Makers of framed panels, lamps and potted goods fill and seal flat work with two-part epoxy, polyurethane or silicone. By hand, the ratio drifts and beads wander. They need a floor-standing three-axis gantry machine that meters, mixes and dispenses both components along programmed paths.

The buyer runs several machines and repairs them with its own fitters. Daily access must need no tools, live mains must stay shut away, and worn parts must be ordinary stock or quick to change. Work is loaded from the front and must lie still while liquid resin levels. Machines stand in rows, so the rear is reached only for maintenance. Surfaces meet resin and solvent daily. After a pause longer than the mixture's working life, the machine must soon dispense again. One action must stop motion and flow.

The maker is a machine builder with sheet-metal, welding, machining, finishing and electrical shops, and suppliers of castings, mouldings, profiles, gears and automation parts.

| Need | Target or limit |
|---|---|
| Volume | 120 a year |
| Dispensing field | 1200 × 1200 mm, 100 mm vertical stroke |
| Speed over the field | 500 mm/s |
| Path error at speed | 0.5 mm at most |
| Equipment on the vertical axis | 5 kg |
| Work on the table | 800 N, spread over the field |
| Mixed output | 600 cm³/min, any ratio from 1:1 to 5:1 by volume |
| Resin, hardener on board | at least 20 and 8 litres |
| Filling height | 1350 mm at most |
| Space, moving parts included | 2400 wide × 2200 deep × 1800 mm high |
| Mass | 400 kg at most |
| Supply | 220 V single phase, 1200 W; air at 5 to 7 bar |
| Room | up to 35 °C |

The designer's answer:

**What moves, and where the liquid lives**

The work must lie still, and the floor space agrees. A table that slid under a fixed bridge would sweep 1200 mm of field plus 1200 mm of travel: 2400 mm, against 2200 mm of depth. So the bridge travels front to back, a carriage crosses it, and a short slide lowers the head.

The tanks could stand behind the table, but they would then be filled from the rear. I put them in a strip on the right, to be filled from that side, so each machine needs an aisle there, which the buyer has yet to confirm. Sunk through the deck, they bring the highest funnel rim to 1213 mm. A 270 mm shell with a 267 mm bore holds about 25 litres of resin, and a shorter one holds 11 of hardener.

Pumps on the head would keep the lines short. Two gear pumps with their gear motors weigh 8.6 kg, though, and the vertical axis may carry 5. They go on the cabinet floor under the tanks, where resin runs down to them. The price is several metres of hose that swells under pressure, so each component needs its own shut-off at the nozzle.

**Moving the bridge squarely**

I plan for 5 m/s², which reaches 500 mm/s in 25 mm. With 5 kg on the vertical axis the whole bridge is about 40 kg by estimate, so it needs 200 N plus friction.

Ball screws lose here. A 16 mm screw of 10 mm lead would have to turn at 3000 rpm, and with 1.66 m between bearings it whips near 800. A 25 mm screw of 25 mm lead would turn at 1200 rpm, about its own limit, and its nut does not fit beside a rail under a 60 mm cover. I use two 25 mm toothed belts on 20-tooth pulleys, 100 mm a turn. A 400 W servo with a 5:1 reducer gives 1.27 × 5 / 0.0159 = 399 N, about 360 N after losses, at 1500 rpm.

Two motors would need synchronising and could rack the bridge when power fails. One motor and a 15 mm cross shaft keep it square. The far pulley is 1368 mm from the drive. With the carriage at that end it pulls about 125 N, and the shaft's twist lets it lag 0.11 mm.

The rails are size 20. Milling their seats in a two-metre weldment would take a portal mill on every frame. Instead I weld on plain flat bars, drill and tap both from one jig after welding, and cast 1.5 mm of filled epoxy against a jig that spans both. The left bed gets a shoulder as the datum; the right rail is clocked from the left.

**A narrow carriage between the uprights**

The uprights stand 1300 mm apart, which leaves 50 mm from the carriage's centre to each at the ends of travel. The carriage is therefore 82 mm wide, on four short blocks and two 15 mm rails. That costs stiffness: the blocks' centres are 41 mm apart, while the nozzle hangs 214 mm ahead of the rail seats. Play at the blocks appears about five times larger at the nozzle, so preload matters.

Carriage and slide weigh about 14 kg with the full 5 kg on them, and need 70 N. A 200 W servo with the same reducer gives about 180 N. The 15 mm aluminium uprights sway about 0.05 mm under that 70 N if both ends hold rigidly.

The carriage trips its limit switch 5.5 mm before the buffer. Stopping from 500 mm/s in that length takes 0.25 / (2 × 0.0055) = 23 m/s², or about 320 N, and the drive peaks at 540. At that peak it stops in 3.2 mm, which leaves switch and drive 4.5 ms to react; to be measured. The bridge has 16 mm and needs 312 N of its 720.

**A vertical axis that must not drop**

The slide weighs about 2.5 kg bare. With 5 kg on it the weight is 74 N. A 100 W servo on a 10 mm lead screw gives 2π × 0.32 / 0.010 = 201 N, about 170 N after losses. The screw can run backwards, so the motor has a power-off brake; 0.35 N m holds about 220 N. The stroke leaves the nozzle 59 to 159 mm above the table. Rows of threaded holes let the head be screwed on up to 56 mm lower, which brings it to 3 mm.

**Keeping resin and hardener apart**

A static mixer needs no motor or shaft seal, but its mixing depends on flow and length, and 5:1 at a slow bead is its worst case. I choose a bought throw-away mixer with a driven element. The components leave the steel nose by separate 4 mm outlets and first meet inside that tube, so most of what cures is thrown away with it. Solvent and air ports wash the shaft seal and the bore below it.

Two air cylinders work the needles. At 5 bar a 20 mm piston pushes 157 N, while 20 bar of resin on the 8 mm needle pushes back 101 N. The needles are ground stainless steel. They close on pressed-in acetal seats, which take the wear and are cheap to replace. The valve body is milled aluminium: its passages are straight drillings that meet, and each guide and seat is reamed in one set-up.

The pumps displace 6 and 3 cm³ a turn at up to 150 rpm, each on its own motor, so ratio is a setting. At the 20 bar relief pressure the larger needs 6 × 2 / 2π = 1.9 N m of its motor's 5.

The solvent tank works at 2 bar and is vented except during a flush. If its regulator fails it may see 7 bar: 0.7 × 167 / 3 = 39 MPa in the 1.5 mm shell, and about 95 MPa in the flat 8 mm lid before allowing for its ports. A 3 bar safety valve guards it, and each one built needs a pressure test.

**Cabinet, table and how they are made**

At 120 a year, casting and moulding tools do not pay, but profile dies do. The beam, vertical body, rail covers, chain tray and fixture bars are aluminium extrusions. Their constant section suits this: the beam's screw ports run its full length and take the end screws. Our brake folds 1250 mm, so the 1794 mm rail covers could not be folded here anyway, and the side panels' long flanges stop at 1240.

The frame is welded steel tube, its rails 30 × 60 × 1.2, with laser-cut 1.2 mm skins. Panels are folded trays. Tank shells are rolled from stainless sheet; tank bottoms and funnels are spun, which needs only a mandrel but keeps them round and open-rimmed.

The table is 1.2 mm stainless sheet on 20 × 30 mm ribs. Their longest span is 640 mm. All 800 N at the middle of one rib gives 128 000 / 944 = 136 MPa, below the yield of 304. Closed channels under the fixture slots hold the nuts and catch drips.

I buy the guides, screw, belts, motors, pumps, air and tank valves, mixers and controls, apart from one interface board.

**Lines, assembly and repair**

Cables and hoses rise through the deck into one chain beside the table, pass under the carriage's motor, and enter a second chain behind the beam. Two wrapped hose loops reach the head. A small third chain to the slide is still empty.

The frame is welded and coated first. Feet, electrics and pumps go in, then the resin and hardener tanks are lowered through the deck. Rails, cross shaft and belts follow, then the table, the bridge, the vertical axis and the head. Chains, console, covers and panels come last.

Six panels lift off pins and magnets by hand. Behind them, mains terminals stay under a screwed cover or in the inlet's boot. With the feet wound up, the machine rolls on castors that otherwise hang 4 mm clear.

**Check against the brief**

- Volume: no process needs more than profile dies, mandrels and jigs; the shop hours for 120 a year are still to be worked out.
- Field and stroke: met, 1200 × 1200 × 100 mm between the limit switches.
- Speed: missed in the outer 25 mm of the field, where the axes ramp; elsewhere the drives reach 500 mm/s. Can the buyer accept that border? If not, both axes need 25 mm more travel at each end, and the machine grows some 50 mm wider and deeper, which leaves less room for guards.
- Path error: to be tested. Shaft twist and upright sway are 0.11 and 0.05 mm; block play and belt stretch come on top.
- Vertical load: met; 5 kg and the slide need 74 N of 170. The head itself is about 3.5 kg.
- Table load: met for strength over the field. The 1302 mm cross member at mid-depth sags about 0.8 mm under its 340 N share, so nozzle height must be set after loading. One setting cannot follow that bow, which exceeds the 0.5 mm path limit; the member 400 mm from the front sags about as much. Tubes 60 mm deep, like the rear one, would sag 0.3 mm and must replace both. The rear 95 mm of sheet has no ribs and clears the cross shaft by 1.6 mm, so nothing heavy may stand there.
- Output: the pumps displace 900 cm³/min at 1:1 and 1080 at 5:1. Thick resin in long hoses is to be tested.
- Tank volumes: met, about 25 and 11 litres.
- Filling height: met, 1213 mm.
- Space: met without the guards, about 2.1 × 2.0 × 1.57 m. This includes the chains, which loop past the left side and rear at the ends of travel. A hinged door in front of the pumps would take the depth to about 2.3 m when open, so that opening has a lift-off panel like the other five.
- Mass: met without the guards; I budget 290 kg, though summing the pieces gives nearer 325. The guards may add 75 at most.
- Supply: 700 W of servos, 350 W and 150 W of supplies make 1200 W before losses, so full load would miss. At the planned ramps bridge and carriage take (200 + 70) × 0.5 = 135 W plus friction; the controller must hold them to that, and the draw is to be measured. Air: met at 5 bar, where 157 N shuts each needle against 101.
- Room: if 400 W becomes heat, half the fans' 270 m³/h warms by 9 K, to 44 °C. To be tested under the switchgear cover, against the drives' limit.
- Resin and solvent: table and tanks are stainless. Paint, plastics and EPDM must be soaked in the buyer's solvents, which I have to ask for; a flammable one also needs its tank sealed off from the switchgear.
- Worn parts: guides, belts and mixers are stock. The acetal seats are made here and sit behind eight screws; a change is to be timed.
- Restart after a pause: a flush and a new tube; time to be tested.
- Stop: missed if the air fails. One button brakes the axes and then drops their drives, shuts the needles and closes the brake. But the cylinders have no springs, so lost air leaves the needles unheld. Spring-closing ones must replace them, stronger than the resin's 101 N; their bore is to be worked out, and they may add weight and overhang. The present ones stand 1 mm apart, so a larger bore also needs a wider valve body.

The field is open. At the front end of travel the needle cylinders overhang the cabinet by 76 mm, where an operator may stand. Every machine must be delivered with a light curtain across the front of the field, wired into the stop circuit, and fixed guards on the other open sides that leave the console in reach and the tanks free to be filled without tools. Their frames and heights are to be worked out round the chains, within the 0.3 m of width and 0.2 m of depth left. A hand at 2 m/s crosses the 0.2 m of depth left in 0.1 s, and the planned ramp alone takes that long. So the safety relay first cuts the limit switches' supply. The drives take that for a tripped switch and brake at peak force, which stops the 40 kg bridge in 0.5 × 40 / 720 = 0.028 s. Their contactor drops 0.1 s after the relay trips; until then the pumps may run on against shut needles and their relief valves. The whole stopping time is still to be measured and must stay under 0.1 s, less 5 ms for every 10 mm of that depth which the rear guard and the curtain's posts take. This holds for a curtain of 14 mm resolution; a coarser one needs more depth.

The model that follows has none of the guarding, the spring-closing cylinders and the deeper cross members yet, and I won't release it without them; the slower border waits for the buyer's answer.

design.py (build123d, millimetres) builds the pieces and their assembly, and ends with product, the parts list, where each made piece names the folder of its shop programs. Its other words: bodies: what moves as one, the first standing still; joins: how the copies of a body hold; joints: a tree, each at 0 in the pose drawn; stops: copies that meet at the end of a range; loops: pins that close a linkage; couples: gears, screws, belts and cables; cables: drawn only; order: each copy with the way it comes from, and how far; show: about six seconds of the product at work; carries: the load of its use; yearly: how many are made in a year; spec: the ratings, loads, sizes and flows of such a product; drives: what moves each axis; tools: tool points with their payload. Part 1 of 6:

FILE: design.py
"""Three-axis gantry machine that meters, mixes and dispenses two-part resin."""
import math
from contextlib import contextmanager
from functools import cache

from build123d import *


UP, DOWN, LEFT, RIGHT, FRONT, REAR = (0, 0, 1), (0, 0, -1), (-1, 0, 0), (1, 0, 0), (0, -1, 0), (0, 1, 0)
ADD, CUT = Mode.ADD, Mode.SUBTRACT
ORIGIN = [(0, 0, 0)]


def both(half, middle=0):
    return middle - half, middle + half


def row(first, pitch, count):
    return tuple(first + k * pitch for k in range(count))


def spots(*axes):
    """All points of a grid; each of x, y and z is a number or several."""
    xs, ys, zs = (a if isinstance(a, tuple) else (a,) for a in axes)
    return [(x, y, z) for x in xs for y in ys for z in zs]


def circle_of(pcd, z, angles=(45, 135, 225, 315)):
    return [(pcd / 2 * math.cos(math.radians(a)), pcd / 2 * math.sin(math.radians(a)), z) for a in angles]


# ---------------------------------------------------------------- standards
PITCH = {3: 0.5, 4: 0.7, 5: 0.8, 6: 1, 8: 1.25, 16: 2}  # ISO 261
CLEAR = {3: 3.4, 4: 4.5, 5: 5.5, 6: 6.6, 8: 9}  # ISO 273, medium
SINK = {3: 6.5, 4: 8, 5: 10, 6: 11}  # DIN 974 counterbores
G18, G14, G34, G114 = (9.728, 0.907), (13.157, 1.337), (26.44, 1.814), (41.91, 2.309)  # ISO 228 pipe threads, made up with sealant
M16_FINE, M22, M27 = (16, 1.5), (22, 1.5), (27, 1.5)
KEY, KEY_LENGTH, KEY_SUNK, KEY_ROOM = 5, 18, 3, 2.3  # DIN 6885 A: depth in the shaft and in the hub
LOCK_WASHER = 0.5  # DIN 6798 A, pressed flat
SWITCH_HOLE = 22.3  # IEC 60947-5-1
NEMA_PILOT, NEMA_HOLES = 38.1, both(23.57)  # NEMA 23
RIVET_NUT_HOLE, RIVET_NUT_HEAD = 9, 1.5
GROMMET_HOLE, LEAD_HOLE, CLINCH_HOLE = 40, 10, 4.2

# ---------------------------------------------------------------- cabinet
WIDTH, DEPTH = 1960, 1830
SILL, TOP = 98, 800  # underside and deck, above the floor
SKIN, DECK, CORNER_R = 1.2, 1.5, 25
FRAME_TOP = TOP - DECK
RAIL_W, RAIL_H, RAIL_WALL = 30, 60, 1.2  # frame tube
POST_W, MEMBER, JOIST, MEMBER_WALL = 40, 40, 30, 1.5
INSIDE = SKIN + RAIL_W
RAIL_MID = SKIN + RAIL_W / 2
LOW, HIGH = SILL + RAIL_H, FRAME_TOP - RAIL_H  # between the rails
FRONT_RAIL, FRONT_MITRE = 1944, 40  # the mitre clears the round corner
DRAIN_HOLE, DRAIN_AT = 9, (1700, 10)  # lets out the wash that enters a front rail's open mitred end before coating
POST_X, END_POST_X, SIDE_POST_Y = (SKIN + POST_W / 2, 520, 1440), 1905, (275, 1645)
BAY_LOW_X, BAY_TOP_X = 1440, 1575  # beams beside the tank bay
JOIST_Y, PUMP_JOIST_Y, TANK_JOIST_Y = (395, 900, 1400), (1080, 1625), (985, 1352, 1720)
FLOOR_Z, FLOOR, PUMP_FLOOR = SILL + JOIST, 0.6, 1.2
FLOOR_GAP = 0.1  # to the rails, to which both floors are TIG-stitched all round, 20 long every 150
FLOOR_X = (INSIDE + FLOOR_GAP, BAY_LOW_X - RAIL_W / 2 - FLOOR_GAP)
PUMP_FLOOR_X = (BAY_LOW_X + RAIL_W / 2 + FLOOR_GAP, WIDTH - INSIDE - FLOOR_GAP)
FLOOR_Y = (INSIDE + FLOOR_GAP, DEPTH - INSIDE - FLOOR_GAP)
CROSS_Y, REAR_CROSS_Y = (55, 400, 1040), 1680
DECK_RIM, DECK_END_RIM, TANK_DECK_X = 38, 31, 1414
PLUG_HOLE, PLUG_INSET = 6, 21  # the deck's strips are plug-welded under the table and the left Y cover
END_STRIP_PLUGS, SIDE_STRIP_PLUGS = spots(row(107, 300, 5), PLUG_INSET, 0), spots(PLUG_INSET, row(115, 320, 6), 0)
OPENING_Z = (162, 737)
VENT_X, WIDE_X, NARROW_X, SIDE_Y = (66, 486), (553, 1405), (1474, 1872), (300, 1620)
SPARE_HOLE, SPARE_HOLES = 7, ((126, 184), (648, 692))  # y and z, in the right side
PANEL, PANEL_DEPTH, PANEL_GAP = 1, 20, 2
PANEL_Z = (163, 733)
LONGEST_FOLD = 1240  # the side panels' long flanges stop short
HANDLE, HANDLE_CUT, HANDLE_Z = (120, 48), (110.4, 38.4), 625
WIDE_HANDLES, SIDE_HANDLES = both(300), both(262)
VENT_Z, VENT_PITCH, VENT_HOLE, VENT_RINGS = (275, 485), 13, 6, 5
PIN_Y, PIN_INSET, MAGNET_Z, MAGNET_LENGTH, TAB = 11, 70, 712, 20, 4  # panel catches
FOOT_PLATE, FOOT_PLATE_LENGTH, FOOT_SOLE, FOOT_NOTCH = 6, 245, 3, 12
FOOT_AT, CASTOR_AT = (40, 40), (195, 100)  # from a corner
CORNER_FOOT_AT, CORNER_CASTOR_AT = (40, 105), (195, 200)  # from the round corner
CASTOR_HOLES, CASTOR_TRAIL, CASTOR_DROP, CASTOR_WHEEL = (both(30.75), both(25.75)), 25, 55.5, 65
FAN_HOLES, FAN_PLATE_Y, FAN_PLATE = both(52.5), 26, 1.2  # 120 mm fans
INLET_AT, REGULATOR_AT, AIR_HOLE_AT = (150, 230), (1650, 620), (1560, 620)  # x and z in the rear skin
INLET_HOLES, REGULATOR_HOLES = both(20), both(14)
EARTH_STUD, MAINS_CLIPS, CLIP_REACH, CLIP_BORE = ((205, 240), 230), (290, (1640, 1100, 560)), 12, 10

# ---------------------------------------------------------------- table
MID_X = 730  # middle of table and gantry
TABLE_X, TABLE_Y, TABLE_SHEET = both(647, MID_X), (14, 1815), 1.2
TABLE_TUBE_W, TABLE_TUBE_H = 20, 30
TABLE_TOP = TOP + TABLE_TUBE_H + TABLE_SHEET
RIB_X, RIB_Y = row(166, 376, 4), (TABLE_Y[0] + TABLE_TUBE_W, 1700)
TABLE_SCREW_Y = (*CROSS_Y, REAR_CROSS_Y)
BAR_X, BAR_Y, BAR_SCREW_Y, BAR_STOP_Y = (218, 303, 795, 1315), (35, 1590), (120, 1495), 1400
BAR_W, BAR_H, BAR_BORE, RIDGE_W, RIDGE_H = 28, 30, 15, 12, 3
TABLE_SLOTS = ((195, 515), (570, 890), (946, 1266), (1315, 1343))
STOP_H, STOP_LEG, STOP_HALF, STOP_PLAY, BAR_GROOVE, BAR_GROOVE_Z = 10, 16, 15, 0.3, (5.4, 1.5), 19
CHANNEL_W, CHANNEL_D, CHANNEL_LIP, CHANNEL_SHEET, SLOT_NUT = 15, 10, 10, 1.2, (18, 13, 8)  # closed channels under the slots
WEB_Y, WEB, WEB_H = row(270, 154, 8), 1.5, 25  # cross webs under the sheet
BAYS = [(a + TABLE_TUBE_W / 2, b - TABLE_TUBE_W / 2) for a, b in zip(RIB_X, (*RIB_X[1:], TABLE_X[1] - TABLE_TUBE_W / 2))]

# ---------------------------------------------------------------- belts and drive units
PULLEY_TEETH, BELT_PITCH = 20, 5  # HTD 5M
PULLEY_R = PULLEY_TEETH * BELT_PITCH / math.tau
BELT_BACK, BELT_LAND, BELT_TOOTH = 1.168, 0.572, 1.94
BELT_TOP = PULLEY_R + BELT_BACK
JAW_H, JAW_GAP, JAW_TOOTH = 8, 1.6, (3.3, 2.2)  # a clamp's gaps for the belt's teeth: width and depth
Y_JAW, Y_JAW_TEETH, Y_JAW_SCREWS = 66, spots(0, row(-30, BELT_PITCH, 13), -JAW_GAP), (8, row(-22, 22, 3))
X_JAW, X_JAW_TEETH, X_JAW_SCREWS = 36, spots(0, row(-15, BELT_PITCH, 7), -JAW_GAP), (7, row(-11, 11, 3))
REDUCER_RATIO, REDUCER_LENGTH, REDUCER_PILOT, REDUCER_PCD, SERVO_PCD = 5, 55, 40, 52, 70
BUFFER, SHORT_BUFFER, BUFFER_SUNK = 15, 6, 3
SENSOR_HOLES, SENSOR_FACE, SENSOR_SEAT = (-9.5, -1.5), 9.5, 5  # along a limit switch; height under its screw heads

# ---------------------------------------------------------------- Y axis; u runs inward from the rail's middle
Y_RANGE = (-290, 910)
Y_RAIL_X = both(673, MID_X)
SEAT_U, SEAT_Y, SEAT_TOP, BED, BED_SHOULDER = (-10.5, 14.5), (36, 1700), 808, 1.5, 3
Y_RAIL, Y_RAIL_MID = 1560, 861
Y_RAIL_HOLES = row(-750, 60, 26)
Y_BLOCK_H, Y_BLOCK_HOLES, Y_BLOCKS = 30, (both(18), both(16)), both(110)  # size 20 profile rail
Y_BELT, Y_BELT_U, Y_IDLER_Y, Y_SHAFT_Y = 25, -36.5, 66, 1726
Y_AXLE_H = Y_BLOCK_H - BELT_TOP  # above the seat
SHAFT_D, SHAFT_LENGTH = 15, 1446
IDLER_BLOCK_Y, IDLER_SCREWS, JACK_U, JACK_H = (46, 79), ((9, 54), (9, 70)), -14, 6
IDLER_FOOT, IDLER_FOOT_U = 12, (2, 16)
BEARING_BLOCK_U, BEARING_BLOCK_Y, BEARING_SCREWS = (-20, 3), 1643, (-4, (1668, 1693))
SHAFT_BEARING_D, SHAFT_BEARING_W = 35, 15.9  # 3202
HOUSING_HALF, GUARD, GUARD_SCREW_U, GUARD_SCREWS = 21, 1.2, -6, (-46, -23)
BUFFER_U, BUFFER_H, TOWER, TOWER_H = -9, 38, 14, 55  # the end blocks carry the buffers at the height of the shoes
SWITCH_BRACKET, SWITCH_BRACKET_SCREWS = 3, (-TOWER / 2, both(5))  # from the face of a right end block
Y_LIMIT_REACH = 21.5  # the shoe trips the switches 1 mm past the range, 16 before the buffers
MOTOR_BELT, MOTOR_BELT_X, MOTOR_DROP, Y_MOTOR_PLATE_X, Y_MOTOR_PLATE = 15, 1389, 125, 1369, 5
BELT_GUARD_POSTS, MOTOR_SLIDE = (45, 85), (-1.5, 8)  # above the Y motor's axis
COVER_U, COVER_H, COVER_R, COVER_WALL, COVER_LIP = (-55, 5), 78, 12, 2, 57
COVER_LENGTH, COVER_SCREW_U, COVER_SCREWS = 1794, -25, both(886)
COVER_CAP, COVER_CAP_R = 8, 6
COVER_POST = (35, 10)
POST_PLUGS = both(8, COVER_SCREW_U)  # plug welds tie the front posts, which take the jack screws' pull, to the front rail
SHOE_MID, SHOE_LENGTH, SHOE_H = 551, 330, 16  # the plate under each upright
SHOE_STRIKE = 150  # under the cover it ends sooner, and meets the buffers there
SHOE_SCREWS, SHOE_DOWELS, DOWEL_PRESS, DOWEL_SLIP = (-54, 0, 54), both(27), 4.97, 5.03

# ---------------------------------------------------------------- bridge, from the middle of the beam's front
BRIDGE_AT = (MID_X, 530, 1230)
SPAN, UPRIGHT = 650, 15
UPRIGHT_FOOT, UPRIGHT_TOE = -398, -50
SHOE_Y, SHOE_Z = SHOE_MID - BRIDGE_AT[1], SEAT_TOP + Y_BLOCK_H + SHOE_H / 2 - BRIDGE_AT[2]
BEAM_HALF, BEAM_LIP, BEAM_FACE, BEAM_RECESS, BEAM_BACK, BEAM_WALL = 70, 24, 46, 52, 92, 3
BEAM_PORTS = ((54, 84), both(62))  # y and z
BEAM_COVER_Y, BEAM_COVER, BEAM_COVER_FLAT, BEAM_COVER_HALF, BEAM_COVER_SCREWS = -8, 2, 34, 58, both(26)
X_RANGE, X_DRAWN = (-974, 226), 374
X_RAIL, X_RAIL_Z, X_RAIL_HOLES = 1296, both(45), row(-630, 60, 22)  # size 15 profile rail
X_BLOCKS, X_BLOCK_HOLES = both(20.5), both(13)
X_BELT, X_BELT_Y, X_IDLER_X, X_DRIVE_X = 15, 40.5, -620, 710
SLIDER_Y = (55, 69)
X_MOTOR_PLATE_Y, X_MOTOR_PLATE_SCREWS = (52, 62), (-38, 0, 38)
CARRIAGE_HALF, CARRIAGE_Y, EAR_Z = 41, (4, 22), (63, 80)
X_JAW_AT, X_JAW_LEG, X_JAW_DROP, BELT_CAP = 23, (3, X_BELT_Y - X_BELT / 2 - CARRIAGE_Y[1]), 24, 5
BOX_X, BOX_Y, BOX_Z, BOX_R, BOX_SHEET = (SPAN + UPRIGHT + 0.3, 825), (-5, 192), (-66, 70), 12, 1.2
BOX_SIDE_SCREW, BOX_UNDER_SCREWS = (178, -22), (805, (20, 130))
BOX_FLOOR, BOX_FLOOR_Z, BOX_FLOOR_SCREWS = 4, BOX_Z[0] + BOX_SHEET, (row(20, 26, 3), -81)
TRAY_X, TRAY_Z, TRAY_WALL, TRAY_SCREWS = (-650, 530), -97, 2.5, (row(-570, 350, 4), -46)
HOME_X, HOME_Y, HOME_HOLES = 531, 36, both(8)
X_LIMITS, LIMIT_Y = ((-614, -1), (614, 1)), 30  # the lower flag trips them 0.5 mm past the range, 5.5 before the buffer
FLAG, FLAG_HALF, FLAG_SCREWS, FLAGS = 2, 23, both(12), ((9, -1), (-1, 1))  # y and side of the limit flag and the home flag
TRAY_LEAD = (X_LIMITS[0][0], BEAM_BACK + TRAY_WALL, -80)  # a limit switch's lead passes the tray
BEAM_EARTH = (590, BEAM_BACK, TRAY_SCREWS[1])
CHAIN_W, CHAIN_H, CHAIN_END, CHAIN_END_HOLES = 80, 44, 50, both(25)
X_CHAIN_Y, X_CHAIN_FIXED, Y_CHAIN_X, Y_CHAIN_MOVING, Y_CHAIN_FIXED = 140, 120, 780, 222, 1060
DECK_SLOT = (both(40, MID_X + Y_CHAIN_X), (950, 1020))

# ---------------------------------------------------------------- Z axis, from the beam's front at the carriage
Z_RANGE = (-95, 5)
Z_HALF, Z_BACK, Z_FACE, Z_SIDE_END, Z_BODY = 45, -11, -36, -82, (-90, 270)
Z_PORT_Y, Z_INNER_PORTS, Z_OUTER_PORTS, Z_BODY_SCREWS = -22.5, both(14), both(27.5), (both(36.5), both(68.5))
Z_END_PLATE, Z_COVER_Y, Z_COVER, Z_COVER_SCREWS = 10, -105.5, 1.5, both(27)
Z_RAIL, Z_RAIL_X, Z_RAIL_HOLES = 200, both(26), row(-87.5, 25, 8)  # size 12 miniature rail
Z_BLOCKS, Z_BLOCK_H, Z_BLOCK_HOLES = (123, 160), 13, (both(7.5), both(10))
SCREW_Y, SCREW_LEAD, NUT_D, NUT_PCD, NUT_ANGLES = -66, 10, 24, 32, (30, 150, 210, 330)
DRIVE_PLATE_HALF, DRIVE_PLATE_Z, RETAINER, RETAINER_SCREWS = 21, (220, 240), 3, both(16)
THRUST_W, THRUST_SEAT = 14, 13.6  # the pair of 708 stands proud of its seat, so that the retainer clamps the outer rings
Z_MOTOR_Y, Z_MOTOR_Z, Z_MOTOR_PCD, Z_MOTOR_ANGLES, Z_BELT_Z = 24, 234, 46, (45, 225), 253.5
Z_EARTH_Y, Z_MOTOR_SLIDE = 56, 3
Z_CARRIAGE, Z_EAR_X, Z_BUFFER_Y = (105, 185), (48, 58), -94
Z_PLATE_Y, Z_PLATE_Z, Z_PLATE_TAPER, Z_PLATE_TIP = (-122, -112), (-230, 185), -88, 45
Z_PLATE_SCREWS, Z_PLATE_HOLES, Z_PLATE_SLOT = (both(53), (120, 145, 170)), (both(26), row(-62, -14, 5)), (-219, -154)
SPARE_SCREWS = spots(Z_PLATE_SCREWS[0], Z_PLATE_Y[0], Z_PLATE_HOLES[1][0])  # for an accessory; they come out when the head is set lower
HOOD_BACK, HOOD_LOW, HOOD, HOOD_SCREWS = 72, 109, 1.5, (both(14), (237, 275))
LEAD_HOOK, LEAD_HOOK_X, LEAD_HOOK_Z = 2, (-38, 6, 34), (78, 90, 139)
LEAD_HOOK_SCREWS = (both(7, 20), 129)
BRACKET, BRACKET_TOP, X_CHAIN_MOVING = 3, 183, -35
Z_CHAIN_X, Z_CHAIN_W, Z_CHAIN_H, Z_CHAIN_END, Z_CHAIN_HOLES = -84, 34, 20, 40, both(10)
Z_CHAIN_MOVING, Z_CHAIN_BEND = 145, 181  # heights of the moving end link and of the bend's centre
Z_CHAIN_FIXED = 110  # the bend sinks by half the stroke, and stays above this end link

# ---------------------------------------------------------------- mixing head, from the valve's underside on the nozzle's axis
HEAD_AT = (0, -168, -47)
VALVE_HALF, VALVE_Y, VALVE_H = 37, (-76, 34), 42
HEAD_PLATE, HEAD_PLATE_HALF, HEAD_PLATE_H = 12, 56, 150
HEAD_PLATE_SCREWS, VALVE_SCREWS = (both(48), (65, 135)), (both(28), (10, 32))
HEAD_HEIGHTS = row(HEAD_PLATE_SCREWS[1][1], -14, 10)  # set four holes lower, the nozzle comes within 3 mm of the table
NEEDLE_X, NEEDLE_Z, NEEDLE_STROKE, NEEDLE_SEAT_Y, INLET_Y = both(18.5), 21, 4, -42, -51
GLAND, CYLINDER, CYLINDER_LENGTH, CYLINDER_HOLES, AIR_PORTS = 6, 36, 46, both(12.75), (10, 37)
HOLDER, HOLDER_H, HOLDER_PCD, MOTOR_POST = 57, 28, 44, 35
ROD_END, NEEDLE_FLATS, NEEDLE_FLATS_AT, SEAT_SLOPE = 4, 4.5, (29, 35), math.tan(math.radians(60))
SEAT_BORE, SEAT_PRESS, SEAT_LENGTH, SEAT_MOUTH, PASSAGE = 7.8, 0.07, 6, 5, 4
NOSE, MIXER_TIP, SHAFT_BORE = 14, -198, 8
NOSE_GASKET, NOSE_GAP = 1, 0.85  # free and squeezed
NOSE_D, NOSE_FLANGE, NOSE_PCD, NOSE_ANGLES, NOSE_SINK = 50, 8, 39, (25, 155, 240, 300), 4.2  # fits one way only
OUTLET_PCD, OUTLET_ANGLES = 15.6, (205, 335)  # resin and hardener leave the nose apart
DROP_PCD = 2 * NEEDLE_X[1] / math.cos(math.radians(OUTLET_ANGLES[1]))  # where they come down from the needles

# ---------------------------------------------------------------- tanks and pumps
TANK_X, TANK_A_Y, TANK_B_Y, SOLVENT_AT = 1755, 1560, 1145, (1838, 310)
TANK_D, TANK_WALL, LID_D, LID = 270, 1.5, 316, 6
GASKET, LID_GAP = 4, 3.3  # free and squeezed
SPIGOT = 2.5  # the shell stands over its flange and centres the gasket
TANK_RIM = 916  # above the floor
TANK_A_H, TANK_B_H = 430, 170  # 25 and 10 litres
TANK_CONE, TANK_SKIRT = 40, 15
BOLT_PCD, BOLT_SLOT, LUG_W, LUG_D, LUG_WALL, LUG_PIN = 296, 9, 20, 24, 3, -26
LUG_ANGLES = row(45, 90, 4)
LUG_FEET = LUG_ANGLES[1::2]  # these lugs are screwed to the deck from below
FUNNEL_AT, RELIEF_AT, VENT_AT, FLOAT_AT = (95, 0), (-15, -65), (-5, -30), (-70, 40)
NIPPLE, NIPPLE_THREAD, BIG_VALVE = 40, 15, 80
SMALL_NIPPLE, SMALL_THREAD, SMALL_VALVE = 29, 11, 60
BIG_PIPE, SMALL_PIPE = (32, 42), (17, 27)  # bore and outside
FUNNEL_D, FUNNEL_RIM, FUNNEL_BEAD, FUNNEL_CONE, FUNNEL_H, FUNNEL_WALL = 160, 175, 3, 49, 163, 1
POT_D, POT_H, POT_LID, RISER, NON_RETURN = 170, 130, 8, (745, 883), 44  # solvent tank
POT_AIR_AT, POT_GAUGE_AT, POT_FLOAT_AT = (0, -58), (-44, 44), (-48, -26)  # ports in its lid
GAUGE_PIPE, PIPE_THREAD, TEE, TEE_BRANCH = 80, 8, 36, 18
EXHAUST_PORT, EXHAUST_PORT_Z, EXHAUST_AT = 26, 14, (1500, 465)  # the exhaust valve's ports; x and z in the rear skin
RISER_FLANGE_PCD, RISER_ANGLES, RISER_PLATE, COLLAR = 56, (30, 150, 270), 4, 3
PUMP_X = 1679  # puts the inlets under the tanks
PUMP_BRACKET, PUMP_GAP, PUMP_AXIS_H, PUMP_SCREWS, PUMP_PCD = 4, 80, 46, (both(20), both(33)), 60
COUPLING_GUARD = 1
BACK_ENTRY_GAUGE_D = 39  # outside diameter of the case
BACK_ENTRY_GAUGE_DEPTH = 26  # depth of the case
BACK_ENTRY_GAUGE_TD = 9.73  # thread diameter
BACK_ENTRY_GAUGE_PITCH = 0.907  # thread pitch
BACK_ENTRY_GAUGE_TL = 10  # length of the stud with its tip
BACK_ENTRY_GAUGE_TIP = 2  # length of the tip that centres the washer
BACK_ENTRY_GAUGE_TIPD = 4  # diameter of the tip
BACK_ENTRY_GAUGE_SW = 14  # across the spanner flats
BACK_ENTRY_GAUGE_NECK = 8  # from the thread's shoulder to the back of the case
BACK_ENTRY_GAUGE_REST = 135  # pointer at zero, anticlockwise from the top

# ---------------------------------------------------------------- console, from its left front corner on the deck
CONSOLE_AT, CONSOLE_W, CONSOLE_D, CONSOLE_H = (1500, 13, TOP), 416, 202, 195
CONSOLE_FRONT, CONSOLE_SLOPE, CONSOLE_SHEET = 95, 34, 1.5
SLOPE_LENGTH = (CONSOLE_H - CONSOLE_FRONT) / math.sin(math.radians(CONSOLE_SLOPE))
SLOPE_END = SLOPE_LENGTH * math.cos(math.radians(CONSOLE_SLOPE))
SLOPE = Pos(0, 0, CONSOLE_FRONT) * Rot(CONSOLE_SLOPE, 0, 0)  # the sloping face: x across, y up the slope
SWITCH_X, SWITCH_Z = row(37, 109, 4), 48
SCREEN_AT, SCREEN, SCREEN_CUT, SCREEN_SCREWS = (130, 89), (220, 160), (192, 138), (both(80), both(74.5))
TIMER_AT, START_AT, PAUSE_AT = (330, 122), (296, 45), (362, 45)
SLOPE_SCREWS, TOP_SCREWS = (both(198, CONSOLE_W / 2), (14, 160)), (row(11, 197, 3), 192)
LAMP_AT, SOCKET_AT = (100, 172), (160, 17)
CONSOLE_SCREWS, CONSOLE_HOLE_AT = ((30, 386), (50, 150)), (200, 120)
PENDANT_AT, PENDANT, PENDANT_RAMP, PENDANT_HEAD = (1200, 208), (100, 235, 28), (5, 25), 34

# ---------------------------------------------------------------- backplate, x across and y up from its middle
BACKPLATE_AT, BACKPLATE, BACKPLATE_SHEET = (979, 370, 439), (820, 518), 4
STRAP_X, STRAP, BACKPLATE_SCREW_Y = both(380), (25, 6), (-220, 0, 220)
UNITS = {  # width, height and depth; places
    "Servo drive": ((45, 160, 130), ((-320, 125), (-255, 125), (-190, 125))),
    "Stepper driver": ((34, 118, 76), ((-110, 125), (-55, 125))),
    "Mixer driver": ((34, 96, 60), ((0, 125),)),
    "Motor supply": ((115, 190, 30), ((130, 128),)),
    "Control supply": ((97, 159, 30), ((275, 125),)),
    "Motion controller": ((190, 76, 32), ((-240, -180),)),
    "Mains filter": ((52, 70, 38), ((240, -180),)),
}
DIN_Y, DIN_LENGTH, DIN_SCREWS, DUCT_X, DUCT_Y = -78, 640, (-305, -15, 305), -28, -5
MODULES = {  # width, height and depth; place along the rail
    "Logic controller": ((150, 90, 70), -200), "Terminal strip": ((80, 50, 42), -70), "Safety relay": ((22.5, 99, 110), 60),
    "Contactor": ((45, 77, 86), 140), "Circuit breaker": ((36, 82, 70), 240),
}
BOARD_AT, BOARD, BOARD_THICK, BOARD_HOLES, BOARD_POST = (10, -182), (130, 80), 1.6, (row(-60, 60, 3), both(35)), 10
BOARD_SUPPLY, BOARD_ROWS = (-58, (2.5, -2.5)), both(33)  # supply terminal; rows of terminals to the field and to the controller
BOARD_OUTPUTS, BOARD_INPUTS = row(-32.5, 3.5, 8), row(7.25, 3.5, 14)
EARTH_POINTS, ENTRY_AT, ENTRY_HOLE, MAINS_GLAND_AT = spots(row(295, 25, 3), -150, 0), (330, DUCT_Y), 50, (160, -205)
SHROUD, SHROUD_SHEET, SHROUD_FLANGE, SHROUD_SCREWS = (800, 478, 180), 1.2, 20, (row(-330, 330, 3), both(251))  # inside the switchgear's cover
SHROUD_SLOT = (4, 80)  # too narrow for a finger
MANIFOLD_AT, MANIFOLD_HOLES = (1600, 520), both(50)

# ---------------------------------------------------------------- materials and finishes
S235, S355, DC01, C45, DX51D = "mild steel S235", "structural steel S355", "steel DC01", "steel C45", "galvanised steel DX51D"
AL, AL_PROFILE, AL_SHEET = "aluminium 6061-T6", "aluminium 6063-T6", "aluminium 5052-H32"
SS304, SS303 = "stainless steel 304", "stainless steel 303"
WHITE, ANODISED, BLACK_AL = "#dfe2e5 paint", "aluminium", "black anodised"
ZINC, STAINLESS, MIRROR, BLACK = "zinc steel", "stainless steel", "polished stainless steel", "black plastic"


# ================================================================ features that the pieces share
PIECES = {}


def listed(entry):
    """Enters make_side_rail in the parts list as "Side rail"."""
    def enter(make):
        folder = make.__name__.removeprefix("make_")
        PIECES[folder.replace("_", " ").capitalize()] = entry if "bought" in entry else {"folder": folder, **entry}
        return cache(make)
    return enter


def made(material, finish, **more):
    return listed({"material": material, "finish": finish, **more})


def bought(what, material, finish, grams, **more):
    return listed({"bought": what, "material": material, "finish": finish, "grams": grams, **more})


def standard(code):
    return listed({"bought": code})


def thread_size(size):
    return size if isinstance(size, tuple) else (size, PITCH[size])


def threads(size, points, way, length, male=False):
    d, pitch = thread_size(size)
    return [{"male": male, "d": d, "pitch": pitch, "from": list(p), "to": list(Vector(p) + Vector(way) * length)} for p in points]


def aim(at, way, across=None):
    """A place whose z axis points along way."""
    return Plane(origin=at, z_dir=way, x_dir=across or (REAR if abs(Vector(way).X) > 0.9 else RIGHT)).location


def middle(span):
    return (span[0] + span[1]) / 2


def length_of(span):
    return abs(span[1] - span[0])


def outline(corners, plane=Plane.XY):
    """A closed sketch through (u, v) corners; (u, v, r) rounds one."""
    with BuildSketch(plane) as sketch:
        Polygon(*[c[:2] for c in corners], align=None)
        for u, v, r in (c for c in corners if len(c) == 3 and c[2]):
            fillet(sketch.vertices().sort_by_distance((u, v, 0))[0], r)
    return sketch.sketch


def oblong(us, vs, r=0):
    return [(us[0], vs[0], r), (us[1], vs[0], r), (us[1], vs[1], r), (us[0], vs[1], r)]


def symmetric(half, about="v"):
    """Completes half an outline by its mirror image about the u or the v axis."""
    su, sv = (-1, 1) if about == "v" else (1, -1)
    return [*half, *[(su * c[0], sv * c[1], *c[2:]) for c in reversed(half)]]


def hexagon(flats):
    return [p[:2] for p in circle_of(flats / math.cos(math.pi / 6), 0, row(0, 60, 6))]


def prism(axis, corners, span, mode=ADD):
    """Extrudes an outline along x, y or z; its corners lie on the two other axes."""
    low, high = sorted(span)
    plane, way = {"x": (Plane.YZ.offset(low), RIGHT), "y": (Plane.XZ.offset(-low), REAR), "z": (Plane.XY.offset(low), UP)}[axis]
    extrude(outline(corners, plane), amount=high - low, dir=way, mode=mode)


def block(xs, ys, zs, r=0, mode=ADD):
    prism("z", oblong(xs, ys, r), zs, mode)


def turned(profile, mode=ADD):
    """Revolves (radius, z) corners about z."""
    revolve(outline(profile, Plane.XZ), Axis.Z, mode=mode)


def sleeve(bore_d, outer_d, zs, mode=ADD):
    turned(oblong((bore_d / 2, outer_d / 2), zs), mode)


def boss(points, way, d, length, mode=ADD):
    with Locations(*[aim(p, way) for p in points]):
        Cylinder(d / 2, length, align=(Align.CENTER, Align.CENTER, Align.MIN), mode=mode)


def bore(points, way, d, depth):
    boss(points, way, d, depth, CUT)


def lead_in(points, way, d, size=0.4):
    with Locations(*[aim(p, way) for p in points]):
        Cone(d / 2 + size, d / 2, size, align=(Align.CENTER, Align.CENTER, Align.MIN), mode=CUT)


def tap(points, way, size, depth):
    """Blind threads; the core hole goes three pitches deeper."""
    d, pitch = thread_size(size)
    bore(points, way, d, depth)
    bore(points, way, round(d - pitch, 1), depth + 3 * pitch)


def counterbore(points, way, m, depth, sink):
    bore(points, way, CLEAR[m], depth)
    bore(points, way, SINK[m], sink)


def slot(points, way, along, width, travel, depth):
    with BuildSketch(*[Plane(aim(p, way, along)) for p in points]) as sketch:
        SlotCenterToCenter(travel, width)
    extrude(sketch.sketch, amount=depth, dir=way, mode=CUT)


def tube(w, h, wall, xs):
    """Rectangular tube along x."""
    prism("x", oblong(both(w / 2), both(h / 2), 2 * wall), xs)
    prism("x", oblong(both(w / 2 - wall), both(h / 2 - wall), wall), xs, CUT)


def sheet_section(path, t, r=None):
    """The section of bent sheet that lies to the left of path; (u, v, r) gives a corner its own inside radius."""
    points = [Vector(p[:2]) for p in path]
    ways = [(b - a).normalized() for a, b in zip(points, points[1:])]
    near, far = [], []
    for corner, p, before, after in zip(path, points, [ways[0], *ways], [*ways, ways[-1]]):
        q = p + Vector(-before.Y - after.Y, before.X + after.X) * (t / (1 + before.dot(after)))
        inner, turn = corner[2] if len(corner) == 3 else r or t, before.cross(after).Z
        radii = (0, 0) if abs(turn) < 1e-6 else (inner + t, inner) if turn > 0 else (inner, inner + t)
        near.append((p.X, p.Y, radii[0]))
        far.append((q.X, q.Y, radii[1]))
    return near + far[::-1]


def folded(axis, path, t, span, r=None):
    prism(axis, sheet_section(path, t, r), span)


# ================================================================ fasteners and bearings
@cache
def make_cap_screw(m, length):  # ISO 4762
    head, key = {3: (5.5, 2.5), 4: (7, 3), 5: (8.5, 4), 6: (10, 5)}[m]
    with BuildPart() as screw:
        turned([(0, -length), (0.38 * m, -length), (m / 2, 0.12 * m - length), (m / 2, 0), (head / 2, 0),
                (head / 2, 0.9 * m), (head / 2 - 0.08 * m, m), (0, m)])
        prism("z", hexagon(key), (0.45 * m, m), CUT)
    return screw.part


@cache
def make_button_screw(m, length):  # ISO 7380
    head, key = {3: (5.7, 2), 4: (7.6, 2.5), 5: (9.5, 3), 6: (10.5, 4)}[m]
    with BuildPart() as screw:
        turned([(0, -length), (0.38 * m, -length), (m / 2, 0.12 * m - length), (m / 2, 0), (head / 2, 0),
                (head / 2, 0.08 * m), (0.45 * head, 0.22 * m), (0.22 * head + 0.1, 0.55 * m), (0, 0.55 * m)])
        prism("z", hexagon(key), (0.22 * m, m), CUT)
    return screw.part


@cache
def make_set_screw(m, length):  # ISO 4026
    with BuildPart() as screw:
        turned([(0, -length), (0.38 * m, -length), (m / 2, 0.12 * m - length), (m / 2, 0), (0, 0)])
        prism("z", hexagon(m / 2), (-0.58 * m, 0), CUT)
    return screw.part


@cache
def make_nut(m):  # ISO 4032
    flats, height = {3: (5.5, 2.4), 4: (7, 3.2), 5: (8, 4.7), 6: (10, 5.2)}[m]
    return hex_nut(m, flats, height)


def hex_nut(m, flats, height):
    with BuildPart() as nut:
        prism("z", hexagon(flats), (0, height))
        bore(ORIGIN, UP, m, height)
    return nut.part


def plain_ring(bore_d, outer_d, height):
    with BuildPart() as ring:
        sleeve(bore_d, outer_d, (0, height))
    return ring.part


def outer_ring(split, outer_d, width):
    r, lip = split / 2 + 0.05, (split + outer_d) / 4 + 0.5
    with BuildPart() as ring:
        turned([(r, 0.3), (lip, 0.3), (lip, 0), (outer_d / 2, 0), (outer_d / 2, width), (lip, width),
                (lip, width - 0.3), (r, width - 0.3)])
    return ring.part


def standoff(m, flats, length):
    with BuildPart() as post:
        prism("z", hexagon(flats), (0, length))
        boss(ORIGIN, DOWN, m, 6)
        bore([(0, 0, length)], DOWN, m, 8)
    return post.part


def standoff_threads(m, length):
    return threads(m, ORIGIN, DOWN, 6, male=True) + threads(m, [(0, 0, length)], DOWN, 8)


def buffer(height, d=10):
    with BuildPart() as pad:
        turned([(0, -6), (2, -6), (2, 0), (d / 2, 0), (d / 2, height, 1.5), (0, height)])
    return pad.part


@bought("rubber buffer 15 x 15 on an M4 steel stud", "rubber NR", "black rubber", 6, threads=threads(4, ORIGIN, DOWN, 6, male=True))
def make_bridge_buffer():
    return buffer(BUFFER, 15)


@bought("rubber buffer 10 x 15 on an M4 steel stud", "rubber NR", "black rubber", 3, threads=threads(4, ORIGIN, DOWN, 6, male=True))
def make_buffer():
    return buffer(BUFFER)


@bought("rubber buffer 10 x 6 on an M4 steel stud", "rubber NR", "black rubber", 2, threads=threads(4, ORIGIN, DOWN, 6, male=True))
def make_short_buffer():
    return buffer(SHORT_BUFFER)


@standard("ISO2338 5x24")
def make_dowel():
    with BuildPart() as pin:
        boss(ORIGIN, UP, 5, 24)
        chamfer(pin.edges().filter_by(GeomType.CIRCLE), 0.5)
    return pin.part


@bought("serrated lock washer DIN 6798 A 4.3, stainless", SS304, STAINLESS, 0.15)
def make_lock_washer():  # its teeth bite through paint and anodising; drawn plain
    return plain_ring(4.3, 8, LOCK_WASHER)


@bought("blind rivet nut M6, flat head, sheet 0.5-3, steel", "steel", ZINC, 4.3, threads=threads(6, [(0, 0, -7.5)], DOWN, 6.5))
def make_rivet_nut():  # drawn without the bulge that setting raises behind the wall
    with BuildPart() as nut:
        turned([(3, -14), (4.5, -14), (4.5, 0), (6.5, 0), (6.5, RIVET_NUT_HEAD), (3.3, RIVET_NUT_HEAD), (3.3, -7.5), (3, -7.5)])
    return nut.part


def grommet(hole, sheet, wall=3):
    r = hole / 2
    with BuildPart() as ring:
        turned([(r - wall, -sheet - 2), (r - 0.5, -sheet - 2), (r + 0.8, -sheet - 0.5), (r + 0.8, -sheet), (r, -sheet), (r, 0),
                (r + 1.5, 0), (r + 1.5, 2), (r - wall, 2)])
    return ring.part


@bought("rubber grommet for a 40 mm hole, 3 mm panel", "rubber EPDM", "black rubber", 4)
def make_console_grommet():
    return grommet(GROMMET_HOLE, DECK + CONSOLE_SHEET)


@bought("rubber grommet for a 16 mm hole, 1.2 mm panel", "rubber EPDM", "black rubber", 1)
def make_air_grommet():
    return grommet(16, SKIN)


@bought("rubber grommet for a 10 mm hole, 2.5 mm panel", "rubber EPDM", "black rubber", 0.5)
def make_tray_grommet():
    return grommet(LEAD_HOLE, TRAY_WALL, 2)


@bought("inductive limit switch, flat 28 x 8 x 8, top sensing, range 4 mm, 24 V NPN NC", "PBT", BLACK, 12)
def make_limit_switch():
    with BuildPart() as switch:
        block(both(14), both(4), (0, 8), 1)
        bore(spots(SENSOR_HOLES, 0, 0), UP, CLEAR[3], 8)
        bore(spots(SENSOR_HOLES, 0, SENSOR_SEAT), UP, 6, 8)
        bore([(SENSOR_FACE, 0, 8)], DOWN, 6, 0.1)
    return switch.part


# ================================================================ cabinet
BEARER_X = both(671, MID_X)
CROSS_X = (BEARER_X[0] + MEMBER / 2, BEARER_X[1] - MEMBER / 2)


def frame_tube(w, h, wall, length, rivet_nuts=()):
    with BuildPart() as member:
        tube(w, h, wall, (0, length))
        if rivet_nuts:
            bore(spots(rivet_nuts, 0, h / 2), DOWN, RIVET_NUT_HOLE, wall)
    return member.part


@made(S235, WHITE)
def make_front_rail():
    run = RAIL_W * math.tan(math.radians(FRONT_MITRE))
    with BuildPart() as rail:
        tube(RAIL_W, RAIL_H, RAIL_WALL, (0, FRONT_RAIL + run))
        prism("z", [(FRONT_RAIL - run, -RAIL_W), (FRONT_RAIL + run, -RAIL_W), (FRONT_RAIL + run, RAIL_W)], both(RAIL_H), CUT)
        bore([(DRAIN_AT[0] - SKIN, DRAIN_AT[1] - RAIL_MID, RAIL_H / 2)], DOWN, DRAIN_HOLE, RAIL_H)
    return rail.part


@made(S235, WHITE)
def make_rear_rail():
    return frame_tube(RAIL_W, RAIL_H, RAIL_WALL, WIDTH - 2 * SKIN)


@made(S235, WHITE)
def make_side_rail():
    return frame_tube(RAIL_W, RAIL_H, RAIL_WALL, DEPTH - 2 * INSIDE)


@made(S235, WHITE)
def make_post():
    return frame_tube(POST_W, RAIL_W, RAIL_WALL, HIGH - LOW)


@made(S235, WHITE)
def make_floor_joist():
    return frame_tube(JOIST, JOIST, RAIL_WALL, BAY_LOW_X - RAIL_W / 2 - INSIDE)


@made(S235, WHITE)
def make_pump_joist():
    return frame_tube(JOIST, JOIST, RAIL_WALL, WIDTH - INSIDE - BAY_LOW_X - RAIL_W / 2)


@made(S235, WHITE)
def make_tank_joist():
    return frame_tube(JOIST, JOIST, RAIL_WALL, WIDTH - INSIDE - BAY_TOP_X - RAIL_W / 2)


@made(S235, WHITE)
def make_bearer():
    return frame_tube(MEMBER, RAIL_H, MEMBER_WALL, REAR_CROSS_Y - MEMBER / 2 - INSIDE)


@made(S235, WHITE)
def make_cross_member():
    return frame_tube(MEMBER, MEMBER, MEMBER_WALL, length_of(CROSS_X), tuple(x - CROSS_X[0] for x in RIB_X))


@made(S235, WHITE)
def make_rear_member():
    return frame_tube(MEMBER, RAIL_H, MEMBER_WALL, BAY_TOP_X - RAIL_W / 2 - INSIDE, tuple(x - INSIDE for x in RIB_X))


def foot_plate(foot, castor, corner_r):
    with BuildPart() as plate:
        depth = castor[1] + 45
        prism("z", [(4, 4, corner_r), (FOOT_PLATE_LENGTH, 4, 3), (FOOT_PLATE_LENGTH, depth, 12), (4, depth, 3)], both(FOOT_PLATE / 2))
        bore([(*foot, FOOT_PLATE / 2)], DOWN, 17, FOOT_PLATE)
        with Locations((*castor, FOOT_PLATE / 2)):
            bore(spots(*CASTOR_HOLES, 0), DOWN, 6, FOOT_PLATE)
    return plate.part


@made(S235, WHITE)
def make_foot_plate():
    return foot_plate(FOOT_AT, CASTOR_AT, 3)


@made(S235, WHITE)
def make_corner_foot_plate():
    return foot_plate(CORNER_FOOT_AT, CORNER_CASTOR_AT, CORNER_R)


def foot_notches(x, ys, t):
    """Let the feet be wound up until the machine rolls on its castors."""
    for y in ys:
        block(both(FOOT_NOTCH, x), both(FOOT_NOTCH, y), (0, t), 3, CUT)


@made(DC01, WHITE)
def make_floor():
    with BuildPart() as sheet:
        block(FLOOR_X, FLOOR_Y, (0, FLOOR), 3)
        slot([(BACKPLATE_AT[0] + x, BACKPLATE_AT[1] + BACKPLATE_SHEET + STRAP[1] / 2, 0) for x in STRAP_X], UP, RIGHT, STRAP[1] + 2, STRAP[0], FLOOR)
        bore(spots(*MAINS_CLIPS, 0), UP, CLEAR[4], FLOOR)
        foot_notches(FOOT_AT[0], (FOOT_AT[1], DEPTH - FOOT_AT[1]), FLOOR)
    return sheet.part


@made(DC01, WHITE)
def make_pump_floor():
    with BuildPart() as sheet:
        block(tuple(x - TANK_X for x in PUMP_FLOOR_X), FLOOR_Y, (0, PUMP_FLOOR), 3)
        foot_notches(WIDTH - FOOT_AT[0] - TANK_X, (CORNER_FOOT_AT[1], DEPTH - FOOT_AT[1]), PUMP_FLOOR)
        with Locations(*spots(PUMP_X - TANK_X, (TANK_A_Y, TANK_B_Y), 0)):
            bore(spots(*PUMP_SCREWS, 0), UP, CLEAR[6], PUMP_FLOOR)
        with Locations((MANIFOLD_AT[0] - TANK_X, MANIFOLD_AT[1])):
            bore(spots(MANIFOLD_HOLES, 0, 0), UP, CLEAR[4], PUMP_FLOOR)
    return sheet.part


@made(DC01, WHITE)
def make_front_skin():
    with BuildPart() as skin:
        folded("z", [(0, 0), (WIDTH, 0), (WIDTH, SIDE_POST_Y[0])], SKIN, (SILL, FRAME_TOP), CORNER_R - SKIN)
        for xs in (VENT_X, WIDE_X, NARROW_X):
            prism("y", oblong(xs, OPENING_Z, 1), (0, SKIN), CUT)
        bore(spots(WIDTH, *SPARE_HOLES), LEFT, SPARE_HOLE, SKIN)
    return skin.part


def side_skin(front):
    with BuildPart() as skin:
        prism("x", oblong((front, DEPTH - SKIN), (SILL, FRAME_TOP)), (0, SKIN))
        prism("x", oblong(SIDE_Y, OPENING_Z, 1), (0, SKIN), CUT)
    return skin.part


@made(DC01, WHITE)
def make_left_skin():  # with the same opening as the right one
    return side_skin(SKIN)


@made(DC01, WHITE)
def make_right_skin():
    return side_skin(SIDE_POST_Y[0])


@made(DC01, WHITE)
def make_rear_skin():
    with BuildPart() as skin:
        prism("y", oblong((0, WIDTH), (SILL, FRAME_TOP)), (0, SKIN))
        prism("y", oblong(WIDE_X, OPENING_Z, 1), (0, SKIN), CUT)
        slot(spots(both(75, middle(VENT_X)), 0, row(480, 16, 12)), REAR, RIGHT, 7, 120, SKIN)  # air outlet
        prism("y", oblong(both(13.75, INLET_AT[0]), both(23.75, INLET_AT[1]), 1), (0, SKIN), CUT)  # IEC 60320 C14 inlet
        with Locations((INLET_AT[0], 0, INLET_AT[1])):
            bore(spots(INLET_HOLES, 0, 0), REAR, CLEAR[3], SKIN)
        with Locations((REGULATOR_AT[0], 0, REGULATOR_AT[1])):
            bore(spots(REGULATOR_HOLES, 0, 0), REAR, CLEAR[4], SKIN)
        bore(spots(EARTH_STUD[0], 0, EARTH_STUD[1]), REAR, CLEAR[4], SKIN)
        bore([(x, 0, z) for x, z in (AIR_HOLE_AT, EXHAUST_AT)], REAR, 16.2, SKIN)
    return skin.part


@made(DC01, WHITE)
def make_end_strip():
    with BuildPart() as strip:
        block((0, TANK_DECK_X), (0, DECK_END_RIM), (0, DECK))
        bore(END_STRIP_PLUGS, UP, PLUG_HOLE, DECK)
        bore([(Y_RAIL_X[0] + u, PLUG_INSET, 0) for u in POST_PLUGS], UP, PLUG_HOLE, DECK)
    return strip.part


@made(DC01, WHITE)
def make_side_strip():
    with BuildPart() as strip:
        block((0, DECK_RIM), (DECK_END_RIM, DEPTH - DECK_END_RIM), (0, DECK))
        bore(SIDE_STRIP_PLUGS, UP, PLUG_HOLE, DECK)
    return strip.part


@made(DC01, WHITE)
def make_tank_deck():
    w = WIDTH - TANK_DECK_X
    with BuildPart() as deck:
        prism("z", [(0, 0), (w, 0, CORNER_R), (w, DEPTH), (0, DEPTH)], (0, DECK))
        block((TABLE_X[1] + 1 - TANK_DECK_X, 0), (Y_SHAFT_Y + 25, DEPTH - DECK_END_RIM), (0, DECK))  # shuts the gap over the Y motor
        block((0, 11), both(25, Y_SHAFT_Y), (0, DECK), mode=CUT)
        block(tuple(x - TANK_DECK_X for x in DECK_SLOT[0]), DECK_SLOT[1], (0, DECK), 12, CUT)
        with Locations((-TANK_DECK_X, 0)):
            bore([(Y_RAIL_X[1] - u, PLUG_INSET, 0) for u in POST_PLUGS], UP, PLUG_HOLE, DECK)
            bore(spots(TANK_X, (TANK_A_Y, TANK_B_Y), 0), UP, TANK_D + 2, DECK)
            with Locations(*spots(TANK_X, (TANK_A_Y, TANK_B_Y), 0)):
                bore(circle_of(BOLT_PCD, 0, LUG_FEET), UP, 7.5, DECK)
            with Locations(SOLVENT_AT):
                bore(ORIGIN, UP, 31, DECK)
                bore([(*POT_GAUGE_AT, 0)], UP, 17, DECK)
                bore(circle_of(RISER_FLANGE_PCD, 0, RISER_ANGLES), UP, CLEAR[5], DECK)
            with Locations(CONSOLE_AT[:2]):
                bore(spots(*CONSOLE_SCREWS, 0), UP, CLEAR[5], DECK)
                bore([(*CONSOLE_HOLE_AT, 0)], UP, GROMMET_HOLE, DECK)
            with Locations((MID_X + Y_CHAIN_X, Y_CHAIN_FIXED)):
                bore(spots(CHAIN_END_HOLES, 0, 0), UP, CLEAR[5], DECK)
    return deck.part


@made(S235, WHITE)
def make_riser_plate():  # carries the solvent tank under the deck
    with BuildPart() as plate:
        block((BAY_TOP_X + RAIL_W / 2 - SOLVENT_AT[0], WIDTH - INSIDE - SOLVENT_AT[0]), both(45), (-RISER_PLATE, 0))
        bore(ORIGIN, DOWN, 31, RISER_PLATE)
        block(both(10, POT_GAUGE_AT[0]), both(10, POT_GAUGE_AT[1]), (-RISER_PLATE, 0), 6, CUT)
        bore(circle_of(RISER_FLANGE_PCD, 0, RISER_ANGLES), DOWN, 7, RISER_PLATE)
    return plate.part


@bought("rubber edge trim for 1.5 mm sheet, as a ring", "rubber EPDM", "black rubber", 8)
def make_slot_grommet():
    w, d = (length_of(span) / 2 for span in DECK_SLOT)
    with BuildPart() as trim:
        for over, zs, mode in ((3, (0, 2), ADD), (0, (-DECK, 0), ADD), (0.8, (-DECK - 2, -DECK), ADD), (-2, (-DECK - 2, 2), CUT)):
            block(both(w + over), both(d + over), zs, 12 + over, mode)
    return trim.part


@made(DC01, WHITE)
def make_fan_plate():
    with BuildPart() as plate:
        prism("y", oblong(both(70), (LOW, HIGH)), (0, FAN_PLATE))
        bore([(0, 0, MAGNET_Z)], REAR, 8, FAN_PLATE)  # clears the magnet's stud
        with Locations(*spots(0, 0, VENT_Z)):
            bore(ORIGIN, REAR, 116, FAN_PLATE)
            bore(spots(FAN_HOLES, 0, FAN_HOLES), REAR, CLEAR[4], FAN_PLATE)
    return plate.part

@made(S235, WHITE)
def make_strap():  # carries the backplate
    with BuildPart() as strap:
        block(both(STRAP[0] / 2), (0, STRAP[1]), (SILL + 8 - BACKPLATE_AT[2], FRAME_TOP - 10 - BACKPLATE_AT[2]))
        bore(spots(0, 0, BACKPLATE_SCREW_Y), REAR, 6, STRAP[1])
    return strap.part


@made(S235, WHITE)
def make_magnet_tab():
    with BuildPart() as tab:
        prism("y", [(-12, -12, 4), (12, -12, 4), (12, HIGH - MAGNET_Z), (-12, HIGH - MAGNET_Z)], (0, TAB))
        bore(ORIGIN, REAR, 4, TAB)
    return tab.part


@made(S235, WHITE)
def make_sill_pin():  # a panel is lifted off it
    seat = PANEL_Z[0] - LOW
    with BuildPart() as pin:
        turned([(0, 0), (5.5, 0), (5.5, seat), (3, seat), (3, seat + 2), (2, seat + 3), (0, seat + 3)])
    return pin.part


@made(S235, WHITE)
def make_sill_stop():  # a panel's foot is pushed against it, and then drops onto its pin
    with BuildPart() as stop:
        prism("y", symmetric([(10, 0), (10, 20, 3)]), (0, TAB))
    return stop.part


def pan(opening, zs):
    """A tray that fills an opening, its face on y = 0. Returns half its width."""
    half, bend = length_of(opening) / 2 - PANEL_GAP, 2 * PANEL
    fold, upright = min(half - bend - 0.5, LONGEST_FOLD / 2), (zs[0] + bend + 0.5, zs[1] - bend - 0.5)
    prism("y", oblong(both(half - bend), (zs[0] + bend, zs[1] - bend)), (0, PANEL))
    folded("z", [(-half, PANEL_DEPTH), (-half, 0), (half, 0), (half, PANEL_DEPTH)], PANEL, upright)
    folded("x", [(PANEL_DEPTH, zs[1]), (0, zs[1]), (0, zs[0]), (PANEL_DEPTH, zs[0])], PANEL, both(fold))
    return half


def lift_off_pan(opening, handles):
    half = pan(opening, PANEL_Z)
    bore(spots(both(half - PIN_INSET), PIN_Y, PANEL_Z[0]), UP, 7, PANEL)
    for x in handles:
        prism("y", oblong(both(HANDLE_CUT[0] / 2, x), both(HANDLE_CUT[1] / 2, HANDLE_Z), 1), (0, PANEL), CUT)


@made(DC01, WHITE)
def make_vent_panel():
    n = VENT_RINGS
    field = [(VENT_PITCH * (i + j / 2), 0, VENT_PITCH * j) for j in range(-n, n + 1) for i in range(-n, n + 1) if abs(i + j) <= n]
    with BuildPart() as panel:
        lift_off_pan(VENT_X, [0])
        with Locations(*spots(0, 0, VENT_Z)):
            bore(field, REAR, VENT_HOLE, PANEL)
    return panel.part


@made(DC01, WHITE)
def make_wide_panel():
    with BuildPart() as panel:
        lift_off_pan(WIDE_X, WIDE_HANDLES)
    return panel.part


@made(DC01, WHITE)
def make_side_panel():
    with BuildPart() as panel:
        lift_off_pan(SIDE_Y, SIDE_HANDLES)
    return panel.part


@made(DC01, WHITE)
def make_narrow_panel():  # in front of the pumps
    with BuildPart() as panel:
        lift_off_pan(NARROW_X, [0])
    return panel.part


@bought("snap-in recessed pull 120 x 48, plated ABS", "ABS", "chrome", 30)
def make_handle():
    w, h = HANDLE_CUT[0] / 2 - 0.2, HANDLE_CUT[1] / 2 - 0.2
    with BuildPart() as pull:
        block(both(HANDLE[0] / 2), both(HANDLE[1] / 2), (0, 3), 3)
        chamfer(pull.edges().group_by(Axis.Z)[-1], 1.2)
        block(both(w), both(h), (-16, 0), 1.5)
        prism("x", [(1.5 - h, 3), (1.5 - h, -14.5, 10), (h - 1.5, -14.5), (h - 1.5, 0.5), (5, 0.5), (5, 3)], both(w - 1.5), CUT)
        for s in (-1, 1):  # barbs
            prism("x", [(s * h, -PANEL), (s * (h + 0.7), -PANEL), (s * h, -6)], both(15))
    return pull.part


@bought("pot magnet 16 x 20 with M4 stud, 60 N", "steel", "nickel", 28, threads=threads(4, ORIGIN, DOWN, 6, male=True))
def make_magnet():
    with BuildPart() as magnet:
        turned([(0, -6), (2, -6), (2, 0), (8, 0), (8, MAGNET_LENGTH), (0, MAGNET_LENGTH)])
    return magnet.part


@bought("hexagon weld nut DIN 929 M16", S235, "steel", 28, threads=threads(16, ORIGIN, UP, 13))
def make_weld_nut():
    return hex_nut(16, 24, 13)


@standard("ISO4035 M16")
def make_foot_lock_nut():
    return hex_nut(16, 24, 8)


LEVELLING_FOOT = "levelling foot M16 x 75, pad 95 with non-slip rubber sole, 10 kN"


@bought(LEVELLING_FOOT, "PA6-GF30", BLACK, 110)
def make_foot_pad():
    with BuildPart() as pad:
        turned([(0, FOOT_SOLE), (47.5, FOOT_SOLE), (47.5, 9, 4), (18, 30, 4), (16, 34), (0, 34)])
    return pad.part


@bought(LEVELLING_FOOT, "rubber NBR", "black rubber", 25)
def make_foot_sole():
    with BuildPart() as sole:
        boss(ORIGIN, UP, 93, FOOT_SOLE)
    return sole.part


@bought(LEVELLING_FOOT, "steel", ZINC, 150, threads=threads(16, [(0, 0, 46)], UP, 75, male=True))
def make_foot_spindle():
    with BuildPart() as spindle:
        prism("z", hexagon(19), (34, 46))
        boss([(0, 0, 46)], UP, 16, 75)
    return spindle.part


CASTOR = "low swivel castor, top plate 77 x 67, 65 x 30 nylon, 200 kg"


@bought(CASTOR, "steel", ZINC, 150)
def make_castor_plate():
    with BuildPart() as plate:
        block(both(38.5), both(33.5), (-3, 0), 6)
        turned([(0, -3), (6, -3), (6, -13.1), (11, -13.1), (11, -16), (0, -16)])  # king pin
        bore(spots(*CASTOR_HOLES, 0), DOWN, CLEAR[6], 3)
    return plate.part


@bought(CASTOR, "steel", "black paint", 190)
def make_castor_fork():
    cheek = [(-18, -13), (18, -13), (CASTOR_TRAIL + 14, -CASTOR_DROP - 11, 9), (CASTOR_TRAIL - 12, -CASTOR_DROP - 11, 9)]
    with BuildPart() as fork:
        sleeve(12.1, 54, (-13, -3.05))
        for s in (-1, 1):
            prism("y", cheek, (s * 15.2, s * 18))
        boss([(CASTOR_TRAIL, -19, -CASTOR_DROP)], REAR, 10, 38)
    return fork.part


@bought(CASTOR, "PA6", BLACK, 105)
def make_castor_wheel():
    with BuildPart() as wheel:
        turned([(5.05, -15), (CASTOR_WHEEL / 2, -15, 5), (CASTOR_WHEEL / 2, 15, 5), (5.05, 15)])
    return wheel.part


FAN = "axial fan 120 x 120 x 25, 24 V 4 W, 135 m3/h"


@bought(FAN, "PBT-GF30", BLACK, 100)
def make_fan_frame():
    with BuildPart() as frame:
        block(both(60), both(60), (0, 25), 6)
        bore(ORIGIN, UP, 116, 25)
        block(both(59), both(3), (22, 25))
        block(both(3), both(59), (22, 25))
        for d in (56, 76, 96):  # finger guard
            sleeve(d, d + 4, (23, 25))
        turned([(0, 25), (21, 25), (21, 21), (4, 21), (4, 14), (12, 14), (12, 6), (0, 6)])
        bore(spots(FAN_HOLES, FAN_HOLES, 0), UP, CLEAR[4], 25)
    return frame.part


@bought(FAN, "PBT-GF30", "dark grey plastic", 70)
def make_fan_rotor():
    with BuildPart() as rotor:
        turned([(0, 3), (21, 3), (21, 20), (4.05, 20), (4.05, 14.05), (12.3, 14.05), (12.3, 5.95), (0, 5.95)])
        with PolarLocations(37, 7), Locations((0, 0, 11.5)):
            Box(36, 22, 1.2, rotation=(40, 0, 0))
    return rotor.part
